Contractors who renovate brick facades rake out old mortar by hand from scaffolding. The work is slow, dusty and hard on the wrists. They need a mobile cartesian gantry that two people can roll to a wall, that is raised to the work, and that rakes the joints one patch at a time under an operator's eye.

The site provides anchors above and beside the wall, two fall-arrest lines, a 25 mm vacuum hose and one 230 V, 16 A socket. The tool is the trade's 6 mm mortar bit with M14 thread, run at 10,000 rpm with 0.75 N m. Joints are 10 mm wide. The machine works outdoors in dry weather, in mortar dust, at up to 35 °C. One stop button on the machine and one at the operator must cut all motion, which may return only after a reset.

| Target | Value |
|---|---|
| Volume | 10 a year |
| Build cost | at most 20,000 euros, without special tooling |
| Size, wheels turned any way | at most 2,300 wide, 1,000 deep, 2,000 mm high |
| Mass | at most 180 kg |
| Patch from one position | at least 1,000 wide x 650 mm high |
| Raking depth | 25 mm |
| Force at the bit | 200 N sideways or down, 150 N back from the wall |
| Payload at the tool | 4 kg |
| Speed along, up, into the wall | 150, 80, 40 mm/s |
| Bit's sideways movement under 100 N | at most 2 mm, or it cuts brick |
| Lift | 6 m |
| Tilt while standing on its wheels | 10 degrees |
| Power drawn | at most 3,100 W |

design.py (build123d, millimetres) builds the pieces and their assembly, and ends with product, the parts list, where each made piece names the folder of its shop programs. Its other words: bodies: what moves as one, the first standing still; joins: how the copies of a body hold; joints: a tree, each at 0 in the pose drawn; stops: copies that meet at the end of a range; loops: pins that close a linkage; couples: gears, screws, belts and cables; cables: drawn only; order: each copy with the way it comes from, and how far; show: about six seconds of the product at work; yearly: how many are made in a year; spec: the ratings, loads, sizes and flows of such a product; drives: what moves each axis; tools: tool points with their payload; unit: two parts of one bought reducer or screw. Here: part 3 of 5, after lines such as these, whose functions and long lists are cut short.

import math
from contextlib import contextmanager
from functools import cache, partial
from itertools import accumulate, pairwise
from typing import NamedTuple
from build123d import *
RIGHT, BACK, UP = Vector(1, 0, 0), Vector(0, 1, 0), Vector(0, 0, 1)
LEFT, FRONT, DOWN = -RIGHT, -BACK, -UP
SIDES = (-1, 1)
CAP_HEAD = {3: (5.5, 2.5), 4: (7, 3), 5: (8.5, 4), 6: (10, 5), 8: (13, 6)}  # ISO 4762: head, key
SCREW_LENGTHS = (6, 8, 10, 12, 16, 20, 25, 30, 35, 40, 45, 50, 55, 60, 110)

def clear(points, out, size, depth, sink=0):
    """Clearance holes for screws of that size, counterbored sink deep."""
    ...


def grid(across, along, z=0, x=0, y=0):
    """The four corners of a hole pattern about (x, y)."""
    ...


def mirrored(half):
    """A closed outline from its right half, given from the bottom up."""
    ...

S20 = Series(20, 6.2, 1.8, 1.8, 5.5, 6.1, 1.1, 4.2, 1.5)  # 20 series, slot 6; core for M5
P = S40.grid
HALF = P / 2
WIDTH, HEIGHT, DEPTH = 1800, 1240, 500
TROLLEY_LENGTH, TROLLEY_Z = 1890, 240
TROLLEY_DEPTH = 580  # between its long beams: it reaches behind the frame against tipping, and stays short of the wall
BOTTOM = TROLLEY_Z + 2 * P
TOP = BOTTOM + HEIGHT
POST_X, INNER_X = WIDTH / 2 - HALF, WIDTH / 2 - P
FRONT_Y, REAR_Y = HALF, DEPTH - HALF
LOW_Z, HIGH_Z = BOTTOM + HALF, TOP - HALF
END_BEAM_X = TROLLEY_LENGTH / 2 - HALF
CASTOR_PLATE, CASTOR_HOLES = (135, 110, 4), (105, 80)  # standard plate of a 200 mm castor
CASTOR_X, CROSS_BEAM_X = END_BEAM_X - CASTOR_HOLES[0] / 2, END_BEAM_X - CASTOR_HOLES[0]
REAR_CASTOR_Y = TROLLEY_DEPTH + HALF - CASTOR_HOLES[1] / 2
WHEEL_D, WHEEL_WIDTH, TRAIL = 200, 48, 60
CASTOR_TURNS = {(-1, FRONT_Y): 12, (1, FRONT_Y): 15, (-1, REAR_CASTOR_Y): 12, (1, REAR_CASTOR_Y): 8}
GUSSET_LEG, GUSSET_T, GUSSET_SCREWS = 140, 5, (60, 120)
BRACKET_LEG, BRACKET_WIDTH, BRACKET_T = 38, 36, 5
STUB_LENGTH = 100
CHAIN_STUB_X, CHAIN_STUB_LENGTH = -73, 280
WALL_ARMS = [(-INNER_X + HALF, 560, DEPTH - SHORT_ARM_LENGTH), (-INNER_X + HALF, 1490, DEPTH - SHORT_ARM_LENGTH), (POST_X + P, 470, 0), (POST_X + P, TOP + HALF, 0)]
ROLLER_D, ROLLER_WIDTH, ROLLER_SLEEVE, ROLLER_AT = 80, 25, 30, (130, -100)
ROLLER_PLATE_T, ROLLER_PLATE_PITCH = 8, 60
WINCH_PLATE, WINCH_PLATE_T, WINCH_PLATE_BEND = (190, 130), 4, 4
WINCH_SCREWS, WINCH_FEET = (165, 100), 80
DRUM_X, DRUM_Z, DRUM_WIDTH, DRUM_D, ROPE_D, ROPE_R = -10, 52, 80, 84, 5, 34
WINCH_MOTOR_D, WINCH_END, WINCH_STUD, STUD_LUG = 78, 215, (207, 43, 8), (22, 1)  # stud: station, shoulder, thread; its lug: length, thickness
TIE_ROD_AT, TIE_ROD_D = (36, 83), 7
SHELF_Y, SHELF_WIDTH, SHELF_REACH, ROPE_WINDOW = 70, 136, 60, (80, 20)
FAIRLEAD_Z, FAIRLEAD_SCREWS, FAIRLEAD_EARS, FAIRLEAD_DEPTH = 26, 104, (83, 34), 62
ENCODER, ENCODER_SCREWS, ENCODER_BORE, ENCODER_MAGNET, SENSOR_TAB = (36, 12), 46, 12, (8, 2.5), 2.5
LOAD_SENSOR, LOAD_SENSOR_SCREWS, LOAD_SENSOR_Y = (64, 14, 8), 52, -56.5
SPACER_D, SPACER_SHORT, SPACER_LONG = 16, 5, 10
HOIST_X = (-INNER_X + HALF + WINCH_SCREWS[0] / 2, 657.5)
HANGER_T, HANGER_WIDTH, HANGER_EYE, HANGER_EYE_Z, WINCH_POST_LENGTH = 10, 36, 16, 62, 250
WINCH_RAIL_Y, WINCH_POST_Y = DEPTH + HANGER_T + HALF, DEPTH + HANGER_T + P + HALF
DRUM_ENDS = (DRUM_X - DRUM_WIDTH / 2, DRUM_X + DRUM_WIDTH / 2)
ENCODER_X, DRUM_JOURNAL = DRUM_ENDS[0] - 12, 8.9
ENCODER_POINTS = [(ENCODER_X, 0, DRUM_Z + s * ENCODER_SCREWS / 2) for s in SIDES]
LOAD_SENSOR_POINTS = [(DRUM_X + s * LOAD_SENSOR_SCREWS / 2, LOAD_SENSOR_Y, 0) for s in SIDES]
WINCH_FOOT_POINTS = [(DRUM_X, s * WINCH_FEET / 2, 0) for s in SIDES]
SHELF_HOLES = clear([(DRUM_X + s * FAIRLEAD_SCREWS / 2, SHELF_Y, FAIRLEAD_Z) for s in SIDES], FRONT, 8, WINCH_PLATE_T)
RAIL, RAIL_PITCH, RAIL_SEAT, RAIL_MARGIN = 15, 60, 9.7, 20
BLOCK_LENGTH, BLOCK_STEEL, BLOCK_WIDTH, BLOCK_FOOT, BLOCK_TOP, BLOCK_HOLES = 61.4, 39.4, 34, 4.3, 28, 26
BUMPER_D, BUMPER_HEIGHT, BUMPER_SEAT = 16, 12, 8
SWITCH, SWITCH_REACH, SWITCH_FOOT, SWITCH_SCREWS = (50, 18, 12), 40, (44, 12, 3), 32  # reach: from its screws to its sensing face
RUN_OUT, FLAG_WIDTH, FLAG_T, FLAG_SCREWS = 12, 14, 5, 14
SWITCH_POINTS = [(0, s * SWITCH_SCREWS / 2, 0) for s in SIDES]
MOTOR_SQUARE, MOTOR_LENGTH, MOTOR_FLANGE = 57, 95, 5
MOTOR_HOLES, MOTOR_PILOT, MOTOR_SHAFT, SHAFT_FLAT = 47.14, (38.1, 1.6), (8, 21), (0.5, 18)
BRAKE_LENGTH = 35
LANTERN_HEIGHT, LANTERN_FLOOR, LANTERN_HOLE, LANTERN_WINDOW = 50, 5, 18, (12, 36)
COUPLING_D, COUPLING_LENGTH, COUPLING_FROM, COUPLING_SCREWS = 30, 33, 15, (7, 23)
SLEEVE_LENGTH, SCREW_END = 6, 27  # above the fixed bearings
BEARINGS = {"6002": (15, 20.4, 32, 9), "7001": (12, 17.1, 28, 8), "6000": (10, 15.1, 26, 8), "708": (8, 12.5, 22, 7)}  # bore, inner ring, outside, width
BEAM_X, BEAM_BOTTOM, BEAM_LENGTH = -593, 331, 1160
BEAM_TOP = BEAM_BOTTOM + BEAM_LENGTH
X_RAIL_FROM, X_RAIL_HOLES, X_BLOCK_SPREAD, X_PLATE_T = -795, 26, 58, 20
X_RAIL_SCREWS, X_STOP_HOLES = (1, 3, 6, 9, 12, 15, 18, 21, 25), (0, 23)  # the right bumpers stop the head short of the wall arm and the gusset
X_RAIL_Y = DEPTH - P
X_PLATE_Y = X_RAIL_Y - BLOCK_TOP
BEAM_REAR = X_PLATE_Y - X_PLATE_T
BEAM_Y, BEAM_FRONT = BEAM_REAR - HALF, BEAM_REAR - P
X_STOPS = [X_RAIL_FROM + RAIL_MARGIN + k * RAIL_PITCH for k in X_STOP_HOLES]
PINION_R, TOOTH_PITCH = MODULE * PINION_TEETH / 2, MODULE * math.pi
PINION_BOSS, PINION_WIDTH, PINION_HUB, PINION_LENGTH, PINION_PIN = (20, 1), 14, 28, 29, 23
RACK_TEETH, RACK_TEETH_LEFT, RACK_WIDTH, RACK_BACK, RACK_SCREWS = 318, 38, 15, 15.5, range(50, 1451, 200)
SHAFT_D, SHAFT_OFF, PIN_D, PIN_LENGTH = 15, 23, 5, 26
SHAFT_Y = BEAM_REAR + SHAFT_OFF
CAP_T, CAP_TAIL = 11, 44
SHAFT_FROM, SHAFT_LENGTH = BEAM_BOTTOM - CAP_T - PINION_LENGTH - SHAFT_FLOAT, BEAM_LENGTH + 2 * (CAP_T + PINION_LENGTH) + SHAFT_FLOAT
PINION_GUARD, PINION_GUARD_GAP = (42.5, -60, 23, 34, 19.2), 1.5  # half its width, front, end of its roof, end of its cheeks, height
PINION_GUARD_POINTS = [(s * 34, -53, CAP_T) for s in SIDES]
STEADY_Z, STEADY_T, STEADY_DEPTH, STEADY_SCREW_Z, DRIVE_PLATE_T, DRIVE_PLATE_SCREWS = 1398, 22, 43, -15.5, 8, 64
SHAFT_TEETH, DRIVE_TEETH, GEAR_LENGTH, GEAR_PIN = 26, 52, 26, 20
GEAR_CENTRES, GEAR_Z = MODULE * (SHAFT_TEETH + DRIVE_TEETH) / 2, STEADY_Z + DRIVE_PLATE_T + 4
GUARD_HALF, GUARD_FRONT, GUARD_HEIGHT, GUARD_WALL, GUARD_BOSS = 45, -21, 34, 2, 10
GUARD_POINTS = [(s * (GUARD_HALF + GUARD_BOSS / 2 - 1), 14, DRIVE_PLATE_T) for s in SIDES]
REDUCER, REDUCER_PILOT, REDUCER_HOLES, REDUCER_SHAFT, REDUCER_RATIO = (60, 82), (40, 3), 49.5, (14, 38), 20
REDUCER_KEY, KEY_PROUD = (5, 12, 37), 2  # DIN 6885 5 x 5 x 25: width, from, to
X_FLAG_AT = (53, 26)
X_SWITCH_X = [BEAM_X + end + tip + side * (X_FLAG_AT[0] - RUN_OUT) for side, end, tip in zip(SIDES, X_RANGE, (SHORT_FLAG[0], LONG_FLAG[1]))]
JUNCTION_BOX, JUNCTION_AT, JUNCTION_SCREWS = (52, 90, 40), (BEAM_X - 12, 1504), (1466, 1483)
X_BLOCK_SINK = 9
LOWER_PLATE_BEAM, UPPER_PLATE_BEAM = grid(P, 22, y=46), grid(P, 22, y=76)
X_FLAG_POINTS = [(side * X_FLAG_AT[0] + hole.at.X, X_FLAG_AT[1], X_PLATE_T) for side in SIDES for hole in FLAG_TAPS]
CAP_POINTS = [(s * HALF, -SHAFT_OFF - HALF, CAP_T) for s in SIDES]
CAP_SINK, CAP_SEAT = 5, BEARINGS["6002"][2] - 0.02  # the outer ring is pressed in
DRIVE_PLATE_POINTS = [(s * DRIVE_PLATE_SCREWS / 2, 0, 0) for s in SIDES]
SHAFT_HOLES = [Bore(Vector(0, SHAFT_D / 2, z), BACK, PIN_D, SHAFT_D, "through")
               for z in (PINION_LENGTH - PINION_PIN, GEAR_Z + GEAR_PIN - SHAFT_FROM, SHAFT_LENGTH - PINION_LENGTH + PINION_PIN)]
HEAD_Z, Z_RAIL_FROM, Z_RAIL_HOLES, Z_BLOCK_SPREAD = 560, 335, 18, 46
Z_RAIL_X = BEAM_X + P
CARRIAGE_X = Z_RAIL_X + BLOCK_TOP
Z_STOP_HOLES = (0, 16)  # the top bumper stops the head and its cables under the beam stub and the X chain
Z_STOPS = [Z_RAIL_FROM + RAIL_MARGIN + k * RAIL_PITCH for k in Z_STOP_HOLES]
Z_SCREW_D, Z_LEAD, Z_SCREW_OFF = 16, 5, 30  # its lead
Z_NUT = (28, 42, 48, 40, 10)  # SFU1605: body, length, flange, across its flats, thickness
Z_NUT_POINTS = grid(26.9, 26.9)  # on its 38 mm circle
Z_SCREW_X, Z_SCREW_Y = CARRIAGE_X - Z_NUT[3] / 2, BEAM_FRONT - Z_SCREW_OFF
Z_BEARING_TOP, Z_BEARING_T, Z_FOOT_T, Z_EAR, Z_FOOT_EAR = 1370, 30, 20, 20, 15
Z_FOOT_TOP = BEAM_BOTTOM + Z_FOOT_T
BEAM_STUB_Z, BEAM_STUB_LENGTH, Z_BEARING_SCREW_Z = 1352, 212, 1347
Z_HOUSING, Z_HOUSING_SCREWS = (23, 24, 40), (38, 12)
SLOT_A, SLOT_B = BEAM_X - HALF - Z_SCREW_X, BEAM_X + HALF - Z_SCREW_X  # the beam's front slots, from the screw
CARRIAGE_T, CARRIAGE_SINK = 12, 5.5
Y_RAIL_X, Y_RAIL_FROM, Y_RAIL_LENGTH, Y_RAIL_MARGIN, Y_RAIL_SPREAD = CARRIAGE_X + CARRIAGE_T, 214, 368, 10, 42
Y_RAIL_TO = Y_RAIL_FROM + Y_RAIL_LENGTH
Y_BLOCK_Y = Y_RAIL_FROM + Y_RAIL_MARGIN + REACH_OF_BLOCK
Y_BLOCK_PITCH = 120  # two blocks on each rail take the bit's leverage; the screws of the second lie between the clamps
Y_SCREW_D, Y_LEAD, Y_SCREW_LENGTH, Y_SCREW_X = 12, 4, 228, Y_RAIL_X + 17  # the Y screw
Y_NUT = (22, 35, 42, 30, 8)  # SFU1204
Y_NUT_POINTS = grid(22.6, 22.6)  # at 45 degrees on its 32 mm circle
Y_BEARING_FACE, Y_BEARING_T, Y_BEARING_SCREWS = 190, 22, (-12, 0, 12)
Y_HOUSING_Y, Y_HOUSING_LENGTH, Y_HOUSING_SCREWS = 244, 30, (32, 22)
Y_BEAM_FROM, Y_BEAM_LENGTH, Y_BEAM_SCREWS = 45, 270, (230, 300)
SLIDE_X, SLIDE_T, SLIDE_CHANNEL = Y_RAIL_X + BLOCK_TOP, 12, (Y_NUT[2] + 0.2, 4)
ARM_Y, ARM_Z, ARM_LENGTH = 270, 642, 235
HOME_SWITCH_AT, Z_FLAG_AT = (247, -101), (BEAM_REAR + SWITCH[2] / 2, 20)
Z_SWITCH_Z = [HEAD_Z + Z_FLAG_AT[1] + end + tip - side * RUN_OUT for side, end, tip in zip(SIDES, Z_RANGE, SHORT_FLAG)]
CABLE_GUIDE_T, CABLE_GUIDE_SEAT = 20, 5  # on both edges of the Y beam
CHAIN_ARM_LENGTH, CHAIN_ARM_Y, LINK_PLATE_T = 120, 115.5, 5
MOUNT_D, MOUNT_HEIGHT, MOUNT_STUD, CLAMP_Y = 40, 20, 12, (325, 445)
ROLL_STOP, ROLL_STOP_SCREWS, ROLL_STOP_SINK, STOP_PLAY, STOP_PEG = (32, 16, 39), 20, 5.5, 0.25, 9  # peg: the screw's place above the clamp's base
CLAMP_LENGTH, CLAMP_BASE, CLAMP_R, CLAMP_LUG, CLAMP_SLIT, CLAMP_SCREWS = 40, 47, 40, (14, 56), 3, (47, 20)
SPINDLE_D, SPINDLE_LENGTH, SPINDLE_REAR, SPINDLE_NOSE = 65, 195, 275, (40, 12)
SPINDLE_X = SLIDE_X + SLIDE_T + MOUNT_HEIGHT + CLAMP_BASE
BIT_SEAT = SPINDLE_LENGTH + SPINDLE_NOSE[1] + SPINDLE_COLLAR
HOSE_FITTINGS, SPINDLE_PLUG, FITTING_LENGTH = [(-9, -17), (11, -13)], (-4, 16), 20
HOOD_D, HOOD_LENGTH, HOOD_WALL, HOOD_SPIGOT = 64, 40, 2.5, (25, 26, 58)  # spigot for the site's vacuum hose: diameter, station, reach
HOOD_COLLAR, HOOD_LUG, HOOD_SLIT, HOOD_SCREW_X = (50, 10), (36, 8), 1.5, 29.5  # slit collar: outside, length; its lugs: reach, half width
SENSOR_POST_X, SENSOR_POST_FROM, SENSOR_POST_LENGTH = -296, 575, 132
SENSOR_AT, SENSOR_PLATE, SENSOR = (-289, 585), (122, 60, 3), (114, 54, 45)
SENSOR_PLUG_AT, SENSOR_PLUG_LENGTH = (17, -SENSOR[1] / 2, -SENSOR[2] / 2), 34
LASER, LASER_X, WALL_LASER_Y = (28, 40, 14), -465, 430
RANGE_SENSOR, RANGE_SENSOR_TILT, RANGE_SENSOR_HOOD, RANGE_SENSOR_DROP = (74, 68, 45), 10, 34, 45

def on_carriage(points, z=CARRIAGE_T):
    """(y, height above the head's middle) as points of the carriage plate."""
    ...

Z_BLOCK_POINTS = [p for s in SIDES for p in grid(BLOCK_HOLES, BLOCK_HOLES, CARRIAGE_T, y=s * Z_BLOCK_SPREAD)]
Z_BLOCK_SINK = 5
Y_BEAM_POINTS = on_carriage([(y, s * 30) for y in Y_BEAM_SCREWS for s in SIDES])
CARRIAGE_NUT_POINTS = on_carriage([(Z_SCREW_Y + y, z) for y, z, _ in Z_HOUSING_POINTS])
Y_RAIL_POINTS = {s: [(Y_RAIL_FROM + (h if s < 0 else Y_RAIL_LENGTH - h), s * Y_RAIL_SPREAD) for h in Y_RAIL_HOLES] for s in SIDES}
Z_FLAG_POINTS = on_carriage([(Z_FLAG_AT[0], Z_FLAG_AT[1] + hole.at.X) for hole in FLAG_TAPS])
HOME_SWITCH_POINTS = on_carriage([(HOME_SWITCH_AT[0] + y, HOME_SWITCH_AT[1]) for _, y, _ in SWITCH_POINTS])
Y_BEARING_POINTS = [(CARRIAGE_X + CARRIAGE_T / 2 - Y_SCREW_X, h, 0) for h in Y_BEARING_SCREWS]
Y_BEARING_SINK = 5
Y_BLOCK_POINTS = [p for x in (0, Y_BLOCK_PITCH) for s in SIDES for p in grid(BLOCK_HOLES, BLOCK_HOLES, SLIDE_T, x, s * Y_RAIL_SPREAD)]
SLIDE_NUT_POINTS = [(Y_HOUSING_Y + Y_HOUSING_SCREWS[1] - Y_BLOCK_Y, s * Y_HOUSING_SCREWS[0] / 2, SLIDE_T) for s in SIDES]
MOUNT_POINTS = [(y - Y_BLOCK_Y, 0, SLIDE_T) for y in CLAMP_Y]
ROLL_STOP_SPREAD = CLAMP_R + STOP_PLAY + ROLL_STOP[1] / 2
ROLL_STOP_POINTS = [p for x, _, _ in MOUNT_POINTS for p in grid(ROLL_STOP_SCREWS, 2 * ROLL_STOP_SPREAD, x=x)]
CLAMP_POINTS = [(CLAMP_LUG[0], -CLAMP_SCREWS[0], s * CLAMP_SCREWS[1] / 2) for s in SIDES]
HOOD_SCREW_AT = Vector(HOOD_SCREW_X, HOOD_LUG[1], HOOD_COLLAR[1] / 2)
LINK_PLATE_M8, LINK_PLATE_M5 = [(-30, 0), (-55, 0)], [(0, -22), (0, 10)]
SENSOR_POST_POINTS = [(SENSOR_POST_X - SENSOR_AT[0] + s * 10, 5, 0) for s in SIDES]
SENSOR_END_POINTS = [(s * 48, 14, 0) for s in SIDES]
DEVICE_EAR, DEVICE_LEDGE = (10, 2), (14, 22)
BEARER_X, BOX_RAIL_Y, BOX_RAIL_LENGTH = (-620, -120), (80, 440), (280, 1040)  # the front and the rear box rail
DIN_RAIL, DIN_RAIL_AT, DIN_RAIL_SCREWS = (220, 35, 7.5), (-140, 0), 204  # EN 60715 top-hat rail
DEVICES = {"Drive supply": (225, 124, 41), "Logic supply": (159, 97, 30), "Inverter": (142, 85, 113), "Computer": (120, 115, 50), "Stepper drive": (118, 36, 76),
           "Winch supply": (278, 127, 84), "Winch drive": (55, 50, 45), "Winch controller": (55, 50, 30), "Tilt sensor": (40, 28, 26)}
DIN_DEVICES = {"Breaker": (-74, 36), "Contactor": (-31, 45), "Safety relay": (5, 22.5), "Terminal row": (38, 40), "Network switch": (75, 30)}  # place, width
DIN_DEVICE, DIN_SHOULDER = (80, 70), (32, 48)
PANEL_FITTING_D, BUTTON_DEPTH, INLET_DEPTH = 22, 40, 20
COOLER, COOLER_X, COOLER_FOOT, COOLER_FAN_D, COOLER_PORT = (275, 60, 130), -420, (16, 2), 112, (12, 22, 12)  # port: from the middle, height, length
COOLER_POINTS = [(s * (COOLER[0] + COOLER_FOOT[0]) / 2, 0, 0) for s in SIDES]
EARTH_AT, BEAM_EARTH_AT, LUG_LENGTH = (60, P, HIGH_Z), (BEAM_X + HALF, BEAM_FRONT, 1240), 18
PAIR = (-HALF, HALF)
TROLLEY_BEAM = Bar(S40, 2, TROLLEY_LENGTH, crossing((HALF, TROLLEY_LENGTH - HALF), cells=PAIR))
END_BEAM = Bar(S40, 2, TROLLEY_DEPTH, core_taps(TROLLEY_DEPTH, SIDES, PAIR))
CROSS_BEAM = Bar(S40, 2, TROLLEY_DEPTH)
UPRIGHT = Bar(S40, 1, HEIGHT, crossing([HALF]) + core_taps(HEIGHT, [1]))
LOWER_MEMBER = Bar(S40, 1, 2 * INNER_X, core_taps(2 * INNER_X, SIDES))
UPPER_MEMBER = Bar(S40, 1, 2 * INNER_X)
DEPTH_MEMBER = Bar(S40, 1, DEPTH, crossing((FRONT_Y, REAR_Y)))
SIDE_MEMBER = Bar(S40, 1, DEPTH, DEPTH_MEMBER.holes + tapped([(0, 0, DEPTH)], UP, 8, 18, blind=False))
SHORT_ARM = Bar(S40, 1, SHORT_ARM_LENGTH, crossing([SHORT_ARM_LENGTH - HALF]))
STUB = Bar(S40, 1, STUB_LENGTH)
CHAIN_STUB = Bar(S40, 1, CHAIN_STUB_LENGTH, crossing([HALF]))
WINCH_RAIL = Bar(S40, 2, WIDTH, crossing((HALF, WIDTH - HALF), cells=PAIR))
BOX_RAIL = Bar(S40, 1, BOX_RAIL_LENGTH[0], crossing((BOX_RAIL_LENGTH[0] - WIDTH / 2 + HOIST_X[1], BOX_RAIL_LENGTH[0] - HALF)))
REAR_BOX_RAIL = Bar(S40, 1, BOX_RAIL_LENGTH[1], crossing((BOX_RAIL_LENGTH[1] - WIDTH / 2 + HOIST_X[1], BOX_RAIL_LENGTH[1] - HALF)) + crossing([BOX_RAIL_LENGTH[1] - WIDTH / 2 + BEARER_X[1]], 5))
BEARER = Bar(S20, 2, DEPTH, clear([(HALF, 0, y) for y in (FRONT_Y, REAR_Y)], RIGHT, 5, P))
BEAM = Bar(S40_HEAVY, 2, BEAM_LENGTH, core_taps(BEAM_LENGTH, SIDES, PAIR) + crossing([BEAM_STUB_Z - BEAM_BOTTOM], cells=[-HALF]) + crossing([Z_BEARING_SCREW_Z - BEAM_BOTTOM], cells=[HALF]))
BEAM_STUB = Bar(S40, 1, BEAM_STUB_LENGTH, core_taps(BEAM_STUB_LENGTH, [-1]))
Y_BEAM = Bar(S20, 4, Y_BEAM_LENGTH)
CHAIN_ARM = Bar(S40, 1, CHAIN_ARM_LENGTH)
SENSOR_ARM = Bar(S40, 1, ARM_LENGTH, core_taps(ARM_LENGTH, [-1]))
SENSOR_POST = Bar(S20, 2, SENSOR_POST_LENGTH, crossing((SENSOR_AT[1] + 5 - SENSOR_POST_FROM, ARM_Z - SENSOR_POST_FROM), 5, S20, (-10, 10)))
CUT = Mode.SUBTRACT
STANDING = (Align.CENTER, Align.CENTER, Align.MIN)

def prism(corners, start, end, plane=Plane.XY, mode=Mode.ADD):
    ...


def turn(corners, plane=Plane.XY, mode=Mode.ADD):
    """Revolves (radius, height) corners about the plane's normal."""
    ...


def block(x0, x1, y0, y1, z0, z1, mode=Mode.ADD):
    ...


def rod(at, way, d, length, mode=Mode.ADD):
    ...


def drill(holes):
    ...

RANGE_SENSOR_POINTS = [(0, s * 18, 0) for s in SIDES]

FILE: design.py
def make_device(piece_name):
    """A cased unit with an ear at each end and its terminals on a ledge along +Y."""
    length, width, height = DEVICES[piece_name]
    ledge, low = DEVICE_LEDGE
    with BuildPart() as piece:
        block(-length / 2, length / 2, -width / 2, width / 2 - ledge, 0, height)
        block(-length / 2, length / 2, -width / 2, width / 2, 0, low)
        block(-length / 2 - DEVICE_EAR[0], length / 2 + DEVICE_EAR[0], -10, 10, 0, DEVICE_EAR[1])
        with Locations((0, -ledge / 2, height)):  # cooling slots
            with GridLocations(12, 0, int(length / 12) - 1, 1):
                Box(4, width - ledge - 10, 6, mode=CUT)
        drill(clear([(s * (length + DEVICE_EAR[0]) / 2, 0, 0) for s in SIDES], DOWN, 4, DEVICE_EAR[1]))
    return piece.part


def make_din_rail():
    length, width, height = DIN_RAIL
    with BuildPart() as piece:
        right = [(13.5, 0), (13.5, height - 1), (width / 2, height - 1), (width / 2, height), (12.5, height), (12.5, 1)]
        prism(mirrored(right), -length / 2, length / 2, Plane.YZ)
        drill(clear([(s * DIN_RAIL_SCREWS / 2, 0, 0) for s in SIDES], DOWN, 4, 1))
    return piece.part


def make_din_device(piece_name):
    """Clips over the rail's lips."""
    width, (depth, height), top = DIN_DEVICES[piece_name][1], DIN_DEVICE, DIN_RAIL[2]
    side = [(17.5, top), (17.5, top - 1), (16.9, top - 1), (18.5, 4), (depth / 2, 4), (depth / 2, DIN_SHOULDER[1]), (22, DIN_SHOULDER[1]), (22, height)]
    with BuildPart() as piece:
        prism(mirrored(side), -width / 2, width / 2, Plane.YZ)
    return piece.part


def make_earth_lug():
    with BuildPart() as piece:
        rod((0, 0, 0), UP, 10, 1)
        block(0, 10, -2.5, 2.5, 0, 1)
        block(8, LUG_LENGTH, -2.5, 2.5, 0, 5)
        drill(clear([(0, 0, 1)], UP, 5, 1))
    return piece.part


def make_stop_button():
    r = PANEL_FITTING_D / 2
    with BuildPart() as piece:
        turn([(0, -BUTTON_DEPTH), (r - 1, -BUTTON_DEPTH), (r - 1, -10), (r, -10), (r, 0), (15, 0), (15, 10), (10, 10), (10, 18), (20, 18), (20, 30, 8), (0, 30)])
    return piece.part


def make_reset_button():
    r = PANEL_FITTING_D / 2
    with BuildPart() as piece:
        turn([(0, -BUTTON_DEPTH), (r - 1, -BUTTON_DEPTH), (r - 1, -10), (r, -10), (r, 0), (15, 0), (15, 10, 1), (12, 10), (12, 8), (0, 8)])
    return piece.part


def make_inlet(pins):
    r = PANEL_FITTING_D / 2
    with BuildPart() as piece:
        turn([(0, -INLET_DEPTH), (r - 1, -INLET_DEPTH), (r - 1, -10), (r, -10), (r, 0), (16, 0), (16, 4), (13, 4), (13, 22), (10.5, 22), (10.5, 6), (0, 6)])
        with Locations((0, 0, 6)):
            with PolarLocations(6.5, pins):
                Cylinder(min(1.5, 8 / pins), 12, align=STANDING)
    return piece.part


# ================================================================ where each copy stands, and the order of assembly
class Layout:
    """Records each copy's place and body, and the step that puts it there."""

    def __init__(self):
        self.places, self.bodies, self.joins, self.joints = {}, {"frame": []}, [], []
        self.groups, self.steps, self.bars = [], [], {}
        self.body, self.plane = "frame", Plane.XY

    def point(self, at):
        return self.plane.from_local_coords(Vector(at))

    def way(self, direction):
        return self.point(direction) - self.plane.origin

    @contextmanager
    def within(self, at=(0, 0, 0), z=UP, x=RIGHT, body=None):
        """Places by the coordinates of a subassembly, or on another body."""
        outer = self.plane, self.body
        self.plane, self.body = Plane(self.point(at), self.way(x), self.way(z)), body or self.body
        yield
        self.plane, self.body = outer

    @contextmanager
    def bench(self, name):
        """Builds a group on the bench, for a later step."""
        outer, self.steps = self.steps, []
        yield
        self.groups.append({"group": name, "steps": self.steps})
        self.steps = outer

    @contextmanager
    def aside(self, name, *path):
        """Builds a group on the bench and brings it in along path."""
        with self.bench(name):
            yield
        self.step(["@" + name], *path)

    def step(self, names, *path, **words):
        if len(path) > 1:
            words["path"] = [self.way(move) for move in path]
        elif path:
            words |= {"from": self.way(path[0].normalized()), "travel": path[0].length}
        self.steps.append({"put": names, **words})

    def place(self, piece, at=(0, 0, 0), z=UP, x=None, body=None):
        x = x or (BACK if abs(z.X) > 0.5 else RIGHT)
        self.places.setdefault(piece, []).append(Plane(self.point(at), self.way(x), self.way(z)))
        name = f"{piece}-{len(self.places[piece])}"
        self.bodies.setdefault(body or self.body, []).append(name)
        return name

    def put(self, piece, at=(0, 0, 0), z=UP, x=None, way=None, body=None):
        name = self.place(piece, at, z, x, body)
        self.step([name], *([way] if way else []))
        return name

    def bar(self, piece, bar, at, along, x, way=None):
        """A profile comes with its slot nuts slid in."""
        name = self.place(piece, at, along, x)
        self.bars[name] = (bar, self.way(along), [])
        self.step([name], *([way] if way else []))
        return name

    def screws(self, kind, size, length, points, out, grip=0, path=(), **words):
        names = [self.place(f"{kind} screw M{size}x{length}", Vector(p) + out * grip, out) for p in points]
        self.step(names, *(path or [out * (length + 10)]), **words)
        return names

    def to_slot(self, bar_name, points, out, grip, size=8, kind="Button", path=(), **words):
        """Screws through grip into slot nuts under those points of a profile's face."""
        bar, along, nuts = self.bars[bar_name]
        length = max(n for n in SCREW_LENGTHS if n <= grip + bar.series.depth - 0.5)
        along = self.plane.to_local_coords(self.plane.origin + along)
        nuts += [self.place(f"Slot {int(bar.series.slot)} nut M{size}", p, out, along) for p in points]
        return self.screws(kind, size, length, points, out, grip, path, **words)

    def hinge(self, name, on, at, axis, **words):
        self.joints.append({"name": name, "type": "hinge", "on": on, "moves": name, "at": self.point(at), "axis": self.way(axis), **words})

    def order(self):
        loaded = {name: bar for name, bar in self.bars.items() if bar[2]}
        kits = [{"group": name + " with nuts", "steps": [{"put": [name]}, {"put": nuts, "from": along, "travel": bar.length + 20}]} for name, (bar, along, nuts) in loaded.items()]

        def kitted(steps):
            return [{**step, "put": [f"@{name} with nuts" if name in loaded else name for name in step["put"]]} for step in steps]

        return kits + [{**group, "steps": kitted(group["steps"])} for group in self.groups] + kitted(self.steps)


L = Layout()
NAMED = {}  # copies that later steps, joints or cables refer to


def corner_bracket(at, first, first_out, second, second_out, way, screws_from=None):
    """In the corner between two profiles' faces."""
    L.put("Corner bracket", at, first_out, second_out, way)
    for bar_name, out, along in ((first, first_out, second_out), (second, second_out, first_out)):
        L.to_slot(bar_name, [Vector(at) + along * HALF], out, BRACKET_T, path=[out * BRACKET_LEG, screws_from] if screws_from else ())


def stub(bar_name, at, out):
    """A short profile, held end on by one screw through its core."""
    name = L.bar("Stub", STUB, at, out, BACK, out * 30)
    L.to_slot(bar_name, [at], out, STUB_LENGTH, 6, "Cap")
    return name


def build_trolley():
    z = TROLLEY_Z + P
    long_beams, ends, crosses = {}, {}, {}
    long_beams[FRONT_Y] = L.bar("Trolley beam", TROLLEY_BEAM, (-TROLLEY_LENGTH / 2, -HALF, z), RIGHT, UP)
    for side in SIDES:
        ends[side] = L.bar("End beam", END_BEAM, (side * END_BEAM_X, 0, z), BACK, UP, UP * 100)
        crosses[side] = NAMED["cross", side] = L.bar("Cross beam", CROSS_BEAM, (side * CROSS_BEAM_X, 0, z), BACK, UP, UP * 100)
    long_beams[REAR_CASTOR_Y] = L.bar("Trolley beam", TROLLEY_BEAM, (-TROLLEY_LENGTH / 2, TROLLEY_DEPTH + HALF, z), RIGHT, UP, BACK * 50)
    for y, out, long_beam in zip((0, TROLLEY_DEPTH), (FRONT, BACK), long_beams.values()):
        L.screws("Button", 8, 60, [(side * END_BEAM_X, y, z + dz) for side in SIDES for dz in PAIR], out, P)
        for side in SIDES:
            corner_bracket((side * (CROSS_BEAM_X - HALF), y, z - HALF), crosses[side], LEFT * side, long_beam, -out, UP * 80, UP * 100)
    for k, ((side, y), swivel) in enumerate(CASTOR_TURNS.items(), 1):
        at = Vector(side * CASTOR_X, y, TROLLEY_Z)
        parts = [L.place("Castor plate", at)]
        with L.within(at, x=RIGHT.rotate(Axis.Z, swivel)):
            axle = (0, -TRAIL, WHEEL_D / 2 - TROLLEY_Z)
            parts += [L.place("Castor fork", body=f"castor {k}"), L.place("Castor wheel", axle, RIGHT, body=f"wheel {k}")]
            L.hinge(f"castor {k}", "frame", (0, 0, -14), UP)
            L.hinge(f"wheel {k}", f"castor {k}", axle, RIGHT)
        L.step(parts, DOWN * 30)
        for x, hole_y, _ in grid(*CASTOR_HOLES, x=at.X, y=y):
            over = long_beams[y] if not 0 < hole_y < TROLLEY_DEPTH else ends[side] if abs(x) > CASTOR_X else crosses[side]
            L.to_slot(over, [(x, hole_y, TROLLEY_Z)], DOWN, CASTOR_PLATE[2], path=[DOWN * 17, RIGHT * (x - at.X)])


def build_frame():
    for y, out in ((FRONT_Y, FRONT), (REAR_Y, BACK)):
        lower = NAMED["lower", y] = L.bar("Lower member", LOWER_MEMBER, (-INNER_X, y, LOW_Z), RIGHT, UP, UP * 100)
        for side in SIDES:
            corner_bracket((side * CROSS_BEAM_X, y - out.Y * HALF, BOTTOM), NAMED["cross", side], UP, lower, -out, UP * 60)
            NAMED["upright", side, y] = L.bar("Upright", UPRIGHT, (side * POST_X, y, BOTTOM), UP, BACK, UP * 60)
            L.screws("Button", 8, 60, [(side * INNER_X, y, LOW_Z)], RIGHT * side, P)
        upper = NAMED["upper", y] = L.bar("Upper member", UPPER_MEMBER, (-INNER_X, y, HIGH_Z), RIGHT, UP, UP * 60)
        face = y + out.Y * HALF
        for side in SIDES:
            for member, z, inward in ((lower, BOTTOM, UP), (upper, TOP, DOWN)):
                corner, across = Vector(side * WIDTH / 2, face, z), LEFT * side
                L.put("Gusset", corner, out, across if out.cross(across).dot(inward) > 0 else inward, out * 60)
                L.to_slot(NAMED["upright", side, y], [corner + across * HALF + inward * s for s in GUSSET_SCREWS], out, GUSSET_T)
                shared = (side, y, z) == (-1, FRONT_Y, TOP)  # the left winch's plate takes this gusset's first screw
                L.to_slot(member, [corner + inward * HALF + across * s for s in GUSSET_SCREWS[shared:]], out, GUSSET_T)
    for side in SIDES:
        NAMED["side", side] = L.bar("Side member", SIDE_MEMBER, (side * POST_X, 0, TOP + HALF), BACK, LEFT, UP * 50)
        L.screws("Button", 8, 60, [(side * POST_X, y, TOP) for y in (FRONT_Y, REAR_Y)], UP, P)
        for y, inward in ((FRONT_Y, BACK), (REAR_Y, FRONT)):
            corner_bracket((side * POST_X, y + inward.Y * HALF, TOP), NAMED["side", side], DOWN, NAMED["upright", side, y], inward, RIGHT * side * 60, RIGHT * side * 60)


def linear_guide(rail, at, out, along, stations, body, way):
    """A rail with its blocks on it."""
    parts = [L.place(rail, at, out, along)]
    for station in stations:
        spot = Vector(at) + along * station
        parts += [L.place(piece, spot, out, along, body) for piece in ("Guide block", "Block seals")]
    L.step(parts, way)
    return parts


def rail_screws(screw_in, guide, points, along):
    """A screw in every hole; the blocks are pushed along for those that they cover."""
    blocks = [L.places["Guide block"][int(name.split("-")[1]) - 1].origin for name in guide[1::2]]
    covered = [p for p in points if any((L.point(p) - at).length < BLOCK_LENGTH / 2 + CAP_HEAD[4][0] for at in blocks)]
    screw_in([p for p in points if p not in covered])
    screw_in(covered, aside={name: L.way(along) for name in guide[1:]})


def proximity_switch(bar_name, at, out, toward):
    L.put("Proximity switch", at, out, toward, out * 150)
    L.to_slot(bar_name, [Vector(at) + out.cross(toward) * y for _, y, _ in SWITCH_POINTS], out, SWITCH_FOOT[2], 5, path=[out * 150])


def build_x_guides():
    for key, z in (("lower", LOW_Z), ("upper", HIGH_Z)):
        member = NAMED[key, REAR_Y]
        stations = [BEAM_X + side * X_BLOCK_SPREAD - X_RAIL_FROM for side in SIDES]
        NAMED["x guide", key] = linear_guide("X rail", (X_RAIL_FROM, X_RAIL_Y, z), FRONT, RIGHT, stations, "beam", FRONT * 60)
        L.to_slot(member, [(X_STOPS[0] + k * RAIL_PITCH, X_RAIL_Y, z) for k in X_RAIL_SCREWS], FRONT, RAIL_SEAT, 4, "Cap")
        NAMED["x bumpers", key] = [L.put("Bumper", (x, X_RAIL_Y - RAIL, z), FRONT, way=FRONT * 30) for x in X_STOPS]
        L.to_slot(member, [(x, X_RAIL_Y, z) for x in X_STOPS], FRONT, RAIL + BUMPER_SEAT, 4, "Cap")
        start = BEAM_X - RACK_TEETH_LEFT * TOOTH_PITCH
        L.step([L.place("Rack", (start, SHAFT_Y + PINION_R, z - HALF))], DOWN * 10, FRONT * 150)
        L.to_slot(member, [(start + x, REAR_Y, z - HALF) for x in RACK_SCREWS], DOWN, RACK_WIDTH, 5, "Cap")
    for x in X_SWITCH_X:
        proximity_switch(NAMED["lower", REAR_Y], (x, REAR_Y, BOTTOM + P), UP, FRONT)


def bearing(size, at, out, rotor):
    """Goes in from the side that out looks to; at is the floor of its seat."""
    rings = [L.place(f"Outer ring {size}", at, out), L.place(f"Inner ring {size}", at, out, body=rotor)]
    L.step(rings, out * (BEARINGS[size][3] + 45))
    return rings


def beam_end(end):
    """The coordinates of the beam cap at the lower or upper end."""
    return L.within((BEAM_X, SHAFT_Y, BEAM_TOP if end > 0 else BEAM_BOTTOM), UP * end, RIGHT * end)


def pinion_guard():
    L.put("Pinion guard", (0, 0, CAP_T), way=UP * 40)
    L.screws("Cap", 4, 25, PINION_GUARD_POINTS, UP, PINION_GUARD[-1])


def beam_cap(name):
    L.step(["@" + name], UP * (PINION_LENGTH + 2 * CAP_T))
    L.screws("Button", 8, 25, CAP_POINTS, UP, -CAP_SINK)


def spring_pin(wheel, hole):
    pin = L.put("Spring pin", (0, -PIN_LENGTH / 2, SHAFT_FROM + hole.at.Z), BACK, way=BACK * (PIN_LENGTH + 4), body="x shaft")
    L.joins.append([pin, wheel, "press"])


def build_beam():
    """Each bearing ring is pressed by itself, between a sleeve and an anvil, so that no force goes through the balls."""
    beam = NAMED["beam"] = L.bar("Beam", BEAM, (BEAM_X, BEAM_Y, BEAM_BOTTOM), UP, RIGHT)
    width, inner_rings, caps = BEARINGS["6002"][3], [], ("Lower cap with bearing", "Upper cap with bearing")
    for end, name in zip(SIDES, caps):
        with beam_end(end), L.bench(name):
            cap = L.put("Beam cap")
            outer_ring, inner_ring = bearing("6002", (0, 0, CAP_T - width), UP, "x shaft")
            L.joins.append([outer_ring, cap, "press"])
            inner_rings.append(inner_ring)
    with beam_end(1):
        beam_cap(caps[1])
        upper = L.put("Pinion", (0, 0, CAP_T), way=UP * 40, body="x shaft")
        pinion_guard()
    for piece, z, x, points in (("Lower plate", LOW_Z, RIGHT, LOWER_PLATE_BEAM), ("Upper plate", HIGH_Z, LEFT, UPPER_PLATE_BEAM)):
        with L.within((BEAM_X, X_PLATE_Y, z), FRONT, x):
            L.put(piece, way=DOWN * 80)
            L.to_slot(beam, [(px, py, X_PLATE_T) for px, py, _ in points], DOWN, X_PLATE_T)
    with L.within((BEAM_X, SHAFT_Y, 0)):
        over_top, under_cap = UP * (SHAFT_FROM + SHAFT_LENGTH - STEADY_Z + 20), DOWN * (PINION_LENGTH + CAP_T + 5)
        # The shaft is pressed up into the top bearing until it meets a flat anvil on the upper pinion, whose boss backs the inner ring
        with L.aside("Cross shaft with steady", under_cap, BACK * 60):
            shaft = L.put("Cross shaft", (0, 0, SHAFT_FROM), body="x shaft")
            # The bare shaft stands on the anvil; a blind sleeve on the inner ring stops on the shaft's end and sets the bearing's height
            rings = [L.place("Outer ring 6002", (0, 0, STEADY_Z - width)), L.place("Inner ring 6002", (0, 0, STEADY_Z - width), body="x shaft")]
            L.step(rings, over_top)
            L.joins += [[ring, shaft, "press"] for ring in (*inner_rings, rings[1])]  # a push fit on the ground h6 shaft
            with L.within((0, 0, STEADY_Z)):
                L.put("Steady block", way=DOWN * (STEADY_Z - SHAFT_FROM + 20))
                L.put("Drive plate", way=over_top)
                L.screws("Cap", 6, 20, DRIVE_PLATE_POINTS, UP, DRIVE_PLATE_T)
            spring_pin(L.put("Shaft gear", (0, 0, GEAR_Z), way=over_top, body="x shaft"), SHAFT_HOLES[1])
        # These two are tightened last, when the shaft runs in both caps
        L.to_slot(beam, [(x, -SHAFT_OFF, STEADY_Z + STEADY_SCREW_Z) for x in PAIR], BACK, STEADY_DEPTH, 6, "Cap")
    with beam_end(-1):
        beam_cap(caps[0])  # pressed on by its inner ring, with the anvil still at the shaft's top end
    with L.within((BEAM_X, SHAFT_Y, 0), body="x shaft"):
        lower = L.put("Pinion", (0, 0, SHAFT_FROM + PINION_LENGTH), DOWN, LEFT, DOWN * 40)
        for wheel, hole in zip((lower, upper), SHAFT_HOLES[::2]):
            spring_pin(wheel, hole)
        L.hinge("x shaft", "beam", (0, 0, BEAM_BOTTOM - CAP_T + width / 2), UP)
    with beam_end(-1):
        pinion_guard()
    with L.within((BEAM_X, X_PLATE_Y, LOW_Z), FRONT, RIGHT):
        for side, piece in zip(SIDES, ("Short flag", "Long flag")):
            L.put(piece, (side * X_FLAG_AT[0], X_FLAG_AT[1], -FLAG_T), way=DOWN * 20)
        L.screws("Cap", 4, 16, X_FLAG_POINTS, UP, -X_BLOCK_SINK)


def motor(at, toward, rotor, socket, shaft_flat):
    """Its shaft points toward."""
    parts = [L.place("Motor", at, toward, socket), L.place("Motor rotor", at, toward, shaft_flat, rotor)]
    L.step(parts, toward * -40)
    return parts

def build_x_drive():
    with L.within((BEAM_X, SHAFT_Y + GEAR_CENTRES, STEADY_Z)):
        L.step([L.place("Reducer"), L.place("Reducer output", x=BACK, body="x gear"), L.place("Reducer input", body="x rotor")], DOWN * 50)
        L.screws("Button", 5, 16, grid(REDUCER_HOLES, REDUCER_HOLES), UP, DRIVE_PLATE_T)
        with L.within((0, 0, GEAR_Z - STEADY_Z), body="x gear"):
            L.put("Drive gear", x=BACK, way=UP * 35)
            L.screws("Set", 5, 5, [(0, REDUCER_SHAFT[0] / 2 + KEY_PROUD, GEAR_PIN)], BACK, 5)
            L.hinge("x gear", "beam", (0, 0, 0), UP)
        with L.within((0, -GEAR_CENTRES, 0)):
            L.put("Gear guard", (0, 0, DRIVE_PLATE_T), way=BACK * 130)
            L.screws("Cap", 4, 40, GUARD_POINTS, UP, GUARD_HEIGHT, [UP * 42, BACK * 100])
        NAMED["x motor"] = motor((0, 0, -REDUCER[1]), UP, "x rotor", LEFT, RIGHT)
        L.screws("Cap", 5, 16, grid(MOTOR_HOLES, MOTOR_HOLES, -REDUCER[1]), DOWN, MOTOR_FLANGE, [DOWN * 120])
        L.hinge("x rotor", "beam", (0, 0, -REDUCER[1]), UP)


def fixed_bearings(axis, size, rotor):
    """Two bearings and sleeve on a screw's end, in the coordinates of its bearing block."""
    journal, _, _, width = BEARINGS[size]
    for k in (2, 1):
        bearing(size, (0, 0, -k * width), UP, rotor)
    L.put(f"{axis} sleeve", way=UP * 35, body=rotor)


def screw_drive(axis, size, rotor, window):
    """Lantern, locknut and coupling, in the coordinates of the screw's bearing block."""
    journal = BEARINGS[size][0]
    L.put("Lantern", x=window, way=UP * 35)
    with L.within(x=window, body=rotor):
        L.put(f"Locknut M{journal}", (0, 0, SLEEVE_LENGTH), way=UP * 50)
        L.put(f"{axis} coupling", (0, 0, COUPLING_FROM), way=UP * 45)
    L.hinge(rotor, L.body, (0, 0, -BEARINGS[size][3]), UP)


def coupling_screws(size, rotor, window):
    with L.within(x=window, body=rotor):
        for z, d in zip(COUPLING_SCREWS, (BEARINGS[size][0] - 2, MOTOR_SHAFT[0])):
            L.put("Set screw M4x10", (d / 2 - SHAFT_FLAT[0] + 10, 0, COUPLING_FROM + z), RIGHT, way=RIGHT * 30)


def build_z_axis():
    beam = NAMED["beam"]
    stations = [HEAD_Z + side * Z_BLOCK_SPREAD - Z_RAIL_FROM for side in SIDES]
    NAMED["z guide"] = linear_guide("Z rail", (Z_RAIL_X, BEAM_Y, Z_RAIL_FROM), RIGHT, UP, stations, "carriage", RIGHT * 60)
    holes = [(Z_RAIL_X, BEAM_Y, Z_STOPS[0] + k * RAIL_PITCH) for k in range(Z_RAIL_HOLES) if k not in Z_STOP_HOLES]
    rail_screws(partial(L.to_slot, beam, out=RIGHT, grip=RAIL_SEAT, size=4, kind="Cap"), NAMED["z guide"], holes, UP * 300)
    NAMED["z bumpers"] = [L.put("Bumper", (Z_RAIL_X + RAIL, BEAM_Y, z), RIGHT, way=RIGHT * 30) for z in Z_STOPS]
    L.to_slot(beam, [(Z_RAIL_X, BEAM_Y, z) for z in Z_STOPS], RIGHT, RAIL + BUMPER_SEAT, 4, "Cap")
    with L.within((Z_SCREW_X, Z_SCREW_Y, 0)):
        with L.aside("Z screw with bearings", FRONT * 100):
            seat = HEAD_Z + Z_HOUSING[2] / 2
            L.step([L.place("Z screw", (0, 0, Z_BEARING_TOP), x=FRONT, body="z screw"), L.place("Z nut", (0, 0, seat), body="carriage")])
            with L.within(body="carriage"):
                L.put("Z nut housing", (0, 0, HEAD_Z), way=DOWN * 260)
                L.screws("Cap", 5, 20, [(x, y, seat) for x, y, _ in Z_NUT_POINTS], UP, Z_NUT[4])
            with L.within((0, 0, Z_BEARING_TOP)):
                L.put("Z bearing block", way=UP * 70)
                fixed_bearings("Z", "7001", "z screw")
                screw_drive("Z", "7001", "z screw", FRONT)
            L.joins.append([bearing("6000", (0, 0, Z_FOOT_TOP), DOWN, "z screw")[1], "Z screw-1", "press"])
            L.put("Z foot block", (0, 0, Z_FOOT_TOP), way=DOWN * 30)
        L.to_slot(beam, [(x, Z_SCREW_OFF, Z_FOOT_TOP - Z_FOOT_T / 2) for x in (SLOT_A, SLOT_B)], FRONT, Z_FOOT_EAR)
        L.screws("Button", 8, 55, [(SLOT_B, Z_SCREW_OFF, Z_BEARING_SCREW_Z)], BACK, P)
        NAMED["beam stub"] = L.bar("Beam stub", BEAM_STUB, (SLOT_A, Z_SCREW_OFF - Z_EAR, BEAM_STUB_Z), FRONT, RIGHT, FRONT * 30)
        L.screws("Button", 8, 80, [(SLOT_A, Z_SCREW_OFF, BEAM_STUB_Z)], BACK, P)
        face = Z_BEARING_TOP + LANTERN_HEIGHT
        L.step([L.place("Brake", (0, 0, face), DOWN), L.place("Brake hub", (0, 0, face), DOWN, FRONT, "z screw")], UP * 200)
        NAMED["z motor"] = motor((0, 0, face + BRAKE_LENGTH), DOWN, "z screw", RIGHT, FRONT)
        L.screws("Cap", 5, 100, grid(MOTOR_HOLES, MOTOR_HOLES, face + BRAKE_LENGTH), UP, MOTOR_FLANGE)
        with L.within((0, 0, Z_BEARING_TOP)):
            coupling_screws("7001", "z screw", FRONT)
    for z in Z_SWITCH_Z:
        proximity_switch(beam, (BEAM_X + HALF, BEAM_REAR, z), BACK, RIGHT)
    L.put("Earth lug", BEAM_EARTH_AT, FRONT, UP, FRONT * 20)
    L.to_slot(beam, [BEAM_EARTH_AT], FRONT, 1, 5)
    with L.within((JUNCTION_AT[0], BEAM_FRONT, JUNCTION_AT[1]), FRONT, RIGHT):
        L.put("Junction box", way=UP * 50)
        L.to_slot(beam, [(BEAM_X - HALF - JUNCTION_AT[0], z - JUNCTION_AT[1], 0) for z in JUNCTION_SCREWS], UP, 2, 5)
        L.put("Junction lid", way=UP * 20)


def build_carriage():
    with L.within((CARRIAGE_X, BEAM_Y, HEAD_Z), RIGHT, BACK):
        L.put("Carriage plate", way=UP * 60)
        L.screws("Cap", 4, 12, Z_BLOCK_POINTS, UP, -Z_BLOCK_SINK)
        L.screws("Cap", 5, 16, CARRIAGE_NUT_POINTS, UP, -CARRIAGE_SINK)
        L.put("Short flag", on_carriage([Z_FLAG_AT], -FLAG_T)[0], UP, BACK, RIGHT * 60)
        L.screws("Cap", 4, 12, Z_FLAG_POINTS, UP, -Z_BLOCK_SINK)
        y_beam = L.bar("Y beam", Y_BEAM, (Y_BEAM_FROM - BEAM_Y, 0, -S20.grid / 2), RIGHT, BACK, DOWN * 60)
        L.to_slot(y_beam, [(x, y, 0) for x, y, _ in Y_BEAM_POINTS], UP, CARRIAGE_T - CARRIAGE_SINK, 5, "Cap")
        for side, start, along in ((-1, Y_RAIL_FROM, RIGHT), (1, Y_RAIL_TO, LEFT)):
            at = on_carriage([(start, side * Y_RAIL_SPREAD)])[0]
            NAMED["y guide", side] = linear_guide("Y rail", at, UP, along, sorted(abs(Y_BLOCK_Y + y - start) for y in (0, Y_BLOCK_PITCH)), "slide", UP * 60)
            end, *others = on_carriage(Y_RAIL_POINTS[side])
            rail_screws(partial(L.screws, "Cap", 4, 20, out=UP, grip=RAIL_SEAT, path=[UP * 60]), NAMED["y guide", side], others, RIGHT * 80)
            NAMED["y bumper", side] = L.put("Bumper", Vector(end) + UP * RAIL, way=UP * 30)
            L.screws("Cap", 4, 35, [end], UP, RAIL + BUMPER_SEAT)
        L.put("Proximity switch", on_carriage([HOME_SWITCH_AT])[0], UP, BACK, UP * 30)
        L.screws("Button", 5, 12, HOME_SWITCH_POINTS, UP, SWITCH_FOOT[2])
    with L.within((Y_SCREW_X, Y_BEARING_FACE, HEAD_Z), FRONT, RIGHT):
        seat = Y_BEARING_FACE - Y_HOUSING_Y
        with L.aside("Y screw with bearings", RIGHT * 80):
            L.step([L.place("Y screw", body="y screw"), L.place("Y nut", (0, 0, seat), body="slide")])
            with L.within((0, 0, seat), body="slide"):
                L.put("Y nut housing", way=DOWN * 220)
                L.screws("Cap", 4, 16, Y_NUT_POINTS, UP, Y_NUT[4])
            L.put("Y bearing block", way=UP * 60)
            fixed_bearings("Y", "708", "y screw")
        L.screws("Cap", 4, 25, Y_BEARING_POINTS, UP, -Y_BEARING_SINK)
        screw_drive("Y", "708", "y screw", RIGHT)
        NAMED["y motor"] = motor((0, 0, LANTERN_HEIGHT), DOWN, "y screw", BACK, RIGHT)
        L.screws("Cap", 5, 65, grid(MOTOR_HOLES, MOTOR_HOLES, LANTERN_HEIGHT), UP, MOTOR_FLANGE)
        coupling_screws("708", "y screw", RIGHT)
    top, x = HEAD_Z + 2 * S20.grid, CARRIAGE_X - S20.grid / 2
    NAMED["chain arm"] = L.bar("Chain arm", CHAIN_ARM, (CARRIAGE_X - S20.grid, CHAIN_ARM_Y, top - HALF), LEFT, UP, UP * 60)
    with L.within((x, CHAIN_ARM_Y, top)):
        L.put("Link plate", way=UP * 30)
        L.to_slot(NAMED["chain arm"], [(*p, 0) for p in LINK_PLATE_M8], UP, LINK_PLATE_T)
        L.to_slot(y_beam, [(*p, 0) for p in LINK_PLATE_M5], UP, LINK_PLATE_T, 5)
    for side in SIDES:
        at = (x, Y_BEAM_FROM + CABLE_GUIDE_T / 2, HEAD_Z + side * 2 * S20.grid)
        L.put("Cable guide", at, FRONT * side, RIGHT, UP * side * 30)
        L.to_slot(y_beam, [at], UP * side, CABLE_GUIDE_SEAT, 5, "Cap", [UP * side * 60])


def build_slide():
    with L.within((SLIDE_X, Y_BLOCK_Y, HEAD_Z), RIGHT, BACK):
        with L.aside("Slide with clamps", UP * 80):
            L.put("Slide plate")
            for k, at in enumerate(MOUNT_POINTS, 1):
                with L.aside(f"Clamp {k} with its mount", UP * 40):
                    L.joins.append(["Spindle-1", L.put("Spindle clamp", (at[0], 0, SPINDLE_X - SLIDE_X), LEFT, UP), "clamp"])
                    L.put("Rubber mount", at, way=DOWN * 20)
                    for side in SIDES:
                        L.screws("Cap", 5, 10, [(at[0], side * CLAMP_R, SLIDE_T + MOUNT_HEIGHT + STOP_PEG)], BACK * side)
                for side in SIDES:
                    L.put("Roll stop", (at[0], side * ROLL_STOP_SPREAD, SLIDE_T), way=BACK * side * 20)
            L.screws("Cap", 5, 20, ROLL_STOP_POINTS, DOWN, -ROLL_STOP_SINK)
            L.screws("Button", 8, 16, MOUNT_POINTS, DOWN, SLIDE_T - SLIDE_CHANNEL[1])
        L.screws("Cap", 4, 16, Y_BLOCK_POINTS + SLIDE_NUT_POINTS, UP)
    with L.within((SPINDLE_X, SPINDLE_REAR, HEAD_Z), BACK, RIGHT):
        parts = [L.place("Spindle"), L.place("Spindle rotor", body="spindle"), L.place("Spindle plug", (*SPINDLE_PLUG, 0), DOWN)]
        L.step(parts + [L.place("Hose fitting", (*p, 0), DOWN) for p in HOSE_FITTINGS], UP * 220)
        L.hinge("spindle", "slide", (0, 0, SPINDLE_LENGTH), UP)
        L.put("Bit", (0, 0, BIT_SEAT), way=UP * 30, body="spindle")
        with L.within((0, 0, SPINDLE_LENGTH)):
            hood = L.put("Dust hood", way=UP * 90)
            L.put("Nut M4", HOOD_SCREW_AT + FRONT * (2 * HOOD_LUG[1]), FRONT, way=RIGHT * 20)
            L.screws("Cap", 4, 20, [HOOD_SCREW_AT], BACK)
            L.joins += [["Spindle-1", hood, "clamp"], [L.put("Hood brush", (0, 0, HOOD_LENGTH), way=UP * 50), hood, "glue"]]
    for y in CLAMP_Y:
        with L.within((SPINDLE_X, y, HEAD_Z), FRONT, RIGHT):
            L.screws("Cap", 6, 25, CLAMP_POINTS, RIGHT)


def build_sensor_arm():
    arm = L.bar("Sensor arm", SENSOR_ARM, (Y_RAIL_X, ARM_Y, ARM_Z), RIGHT, UP, UP * 60)
    L.screws("Button", 8, 30, [(CARRIAGE_X, ARM_Y, ARM_Z)], LEFT)
    face = ARM_Y + HALF
    L.bar("Sensor post", SENSOR_POST, (SENSOR_POST_X, face + S20.grid / 2, SENSOR_POST_FROM), UP, RIGHT, BACK * 30)
    L.to_slot(arm, [(SENSOR_POST_X + dx, face, ARM_Z) for dx in (-10, 10)], BACK, S20.grid, 5)
    with L.within((SENSOR_AT[0], face + S20.grid + SENSOR_PLATE[2], SENSOR_AT[1]), FRONT, RIGHT):
        with L.aside("Sensor on its plate", DOWN * 30, RIGHT * 150):
            L.put("Profile sensor")
            L.put("Sensor plug", SENSOR_PLUG_AT, FRONT, way=FRONT * 20)
            L.put("Sensor plate", way=UP * 20)
            L.screws("Button", 5, 10, SENSOR_END_POINTS, UP, SENSOR_PLATE[2])
        L.screws("Button", 5, 30, SENSOR_POST_POINTS, UP, SENSOR_PLATE[2] + S20.grid)
    distance_laser(arm, (LASER_X, ARM_Y, ARM_Z + HALF), UP)


def distance_laser(bar_name, at, out):
    L.put("Distance laser", at, out, RIGHT * out.Z, out * 20)
    L.to_slot(bar_name, [at], out, LASER[2] - 4, 5, "Cap")


def build_wall_arms():
    for k, (x, z, front) in enumerate(WALL_ARMS, 1):
        inside = x < 0
        with L.aside(f"Wall arm {k}", RIGHT * 200):
            if inside:
                arm = L.bar("Short arm", SHORT_ARM, (x, front, z), BACK, UP)
            else:
                arm = L.bar("Depth member", DEPTH_MEMBER, (x, front, z), BACK, UP)
            NAMED["arm stub", k] = L.bar("Stub", STUB, (x, front + (HALF if inside else 3 * HALF), z - HALF), DOWN, BACK, DOWN * 30)
            L.to_slot(arm, [(x, front + (HALF if inside else 3 * HALF), z - HALF)], DOWN, STUB_LENGTH, 6, "Cap")
            if k == 1:
                distance_laser(arm, (x, WALL_LASER_Y, z - HALF), DOWN)
            if k == 2:
                with L.within((x, front + P, z - HALF - RANGE_SENSOR_DROP), FRONT, RIGHT):
                    L.step([L.place("Range sensor"), L.place("Range sensor hood")], DOWN * 60)
                    L.to_slot(NAMED["arm stub", k], RANGE_SENSOR_POINTS, DOWN, 6, 5)
        holders = [NAMED["side", 1] if z > TOP else NAMED["upright", -1 if inside else 1, y] for y in (FRONT_Y, REAR_Y)]
        if inside:
            corner_bracket((x - HALF, DEPTH - P, z), holders[1], FRONT, arm, LEFT, FRONT * 60)
        else:
            L.to_slot(holders[0], [(x - HALF, FRONT_Y, z)], RIGHT, P)
        with L.within((x + HALF, REAR_Y, z), RIGHT, BACK):
            L.put("Roller plate", way=UP * 200)
            L.to_slot(holders[1], [(0, 0, -P)], UP, P + ROLLER_PLATE_T, path=[UP * 200])
            L.to_slot(arm, [(-ROLLER_PLATE_PITCH, 0, 0)], UP, ROLLER_PLATE_T)
            hub = (*ROLLER_AT, -ROLLER_SLEEVE / 2)
            L.step([L.place("Roller sleeve", hub), L.place("Roller", hub, body=f"roller {k}")], RIGHT * 90)
            L.screws("Button", 8, 50, [(*ROLLER_AT, ROLLER_PLATE_T)], UP)
            L.put("Stop nut", (*ROLLER_AT, -ROLLER_SLEEVE), DOWN, way=DOWN * 20)
            L.hinge(f"roller {k}", "frame", hub, UP)


def build_top():
    members = [NAMED["upper", y] for y in (FRONT_Y, REAR_Y)]
    NAMED["chain stub"] = L.bar("Chain stub", CHAIN_STUB, (CHAIN_STUB_X, 0, HIGH_Z - P), BACK, RIGHT, DOWN * 30)
    L.to_slot(members[0], [(CHAIN_STUB_X, FRONT_Y, TOP - P)], DOWN, P)
    corner_bracket((CHAIN_STUB_X, P, TOP - P), NAMED["chain stub"], UP, members[0], BACK, UP * 60)
    for piece, bar, x, across, size in [("Bearer", BEARER, x, UP, 5) for x in BEARER_X] + [("Depth member", DEPTH_MEMBER, HOIST_X[1], LEFT, 8)]:
        NAMED["bearer", x] = L.bar(piece, bar, (x, 0, TOP + HALF), BACK, across, UP * 50)
        for member, y in zip(members, (FRONT_Y, REAR_Y)):
            L.to_slot(member, [(x, y, TOP)], UP, P, size)
    for piece, bar, y in zip(("Box rail", "Rear box rail"), (BOX_RAIL, REAR_BOX_RAIL), BOX_RAIL_Y):
        NAMED["box rail", y] = L.bar(piece, bar, (WIDTH / 2 - bar.length, y, TOP + P + HALF), RIGHT, BACK, UP * 50)
        L.to_slot(NAMED["side", 1], [(POST_X, y, TOP + P)], UP, P)
    L.to_slot(NAMED["bearer", BEARER_X[1]], [(BEARER_X[1], BOX_RAIL_Y[1], TOP + P)], UP, P, 5, "Flanged")
    L.put("Earth lug", EARTH_AT, BACK, RIGHT, BACK * 20)
    L.to_slot(members[0], [EARTH_AT], BACK, 1, 5)
    for side in SIDES:
        L.put("Hanger plate", (side * POST_X, DEPTH, TOP), BACK, LEFT, BACK * 30)
    rail = NAMED["winch rail"] = L.bar("Winch rail", WINCH_RAIL, (-WIDTH / 2, WINCH_RAIL_Y, TOP), RIGHT, UP, BACK * 50)
    for side in SIDES:
        L.to_slot(NAMED["upright", side, REAR_Y], [(side * POST_X, DEPTH, HIGH_Z)], BACK, HANGER_T + P)
        L.screws("Cap", 8, 65, [(side * POST_X, DEPTH, TOP + HALF)], BACK, HANGER_T + P)
    with L.within((COOLER_X, WINCH_RAIL_Y, TOP + P)):
        L.put("Cooler", way=UP * 50)
        L.to_slot(rail, COOLER_POINTS, UP, COOLER_FOOT[1], 5)


def winch(k, face, out, toward_motor, gap, holder, path=(UP * 120,)):
    """A winch on its plate, gap off the profiles' face; holder names the profile under each corner."""
    with L.within(Vector(face) + out * (gap + WINCH_PLATE_T), out, toward_motor):
        NAMED["winch", k] = L.plane
        corners = grid(*WINCH_SCREWS, -gap - WINCH_PLATE_T)
        on_gusset = corners[0] if k == 1 else None
        for p in corners:
            L.put("Long spacer" if gap == SPACER_LONG and p != on_gusset else "Short spacer", Vector(p) + UP * (GUSSET_T * (p == on_gusset)), way=UP * 20)
        with L.aside(f"Winch {k} on its plate", *path):
            L.put("Winch plate")
            with L.within((DRUM_X, SHELF_Y + WINCH_PLATE_T, FAIRLEAD_Z)):
                parts = [L.place("Fairlead")] + [L.place("Cross roller", (s * FAIRLEAD_EARS[0] / 2, FAIRLEAD_EARS[1], 0)) for s in SIDES]
                L.step(parts + [L.place("Long roller", (0, 13, s * 15), RIGHT) for s in SIDES], BACK * 30)
            L.screws("Button", 8, 12, [hole.at for hole in SHELF_HOLES], FRONT)
            parts = [L.place("Winch"), L.place("Winch drum", (0, 0, DRUM_Z), body=f"drum {k}")]
            L.step(parts + [L.place("Tie rod", (0, s * TIE_ROD_AT[0], TIE_ROD_AT[1]), RIGHT) for s in SIDES], UP * 120)
            L.screws("Button", 8, 16, WINCH_FOOT_POINTS, DOWN, WINCH_PLATE_T)
            magnet = L.put("Encoder magnet", (DRUM_ENDS[0] - DRUM_JOURNAL, 0, DRUM_Z), LEFT, way=LEFT * 20, body=f"drum {k}")
            L.joins.append([magnet, parts[1], "glue"])
            L.put("Drum encoder", (ENCODER_X, 0, DRUM_Z), LEFT, UP, LEFT * 30)
            L.screws("Button", 4, 10, ENCODER_POINTS, LEFT, SENSOR_TAB)
            L.put("Load sensor", (DRUM_X, LOAD_SENSOR_Y, 0), way=FRONT * 30)
            L.screws("Button", 4, 6, LOAD_SENSOR_POINTS, UP, SENSOR_TAB)
            for side in SIDES:
                for piece, y in (("Stud lug", WINCH_STUD[1]), ("Nut M6", WINCH_STUD[1] + STUD_LUG[1])):
                    L.put(piece, (WINCH_STUD[0], side * y, DRUM_Z), BACK * side, way=BACK * side * 15)
        for p in corners:
            L.to_slot(holder(p), [p], UP, gap + WINCH_PLATE_T, path=[UP * 150])
        L.hinge(f"drum {k}", "frame", (DRUM_X, 0, DRUM_Z), RIGHT)
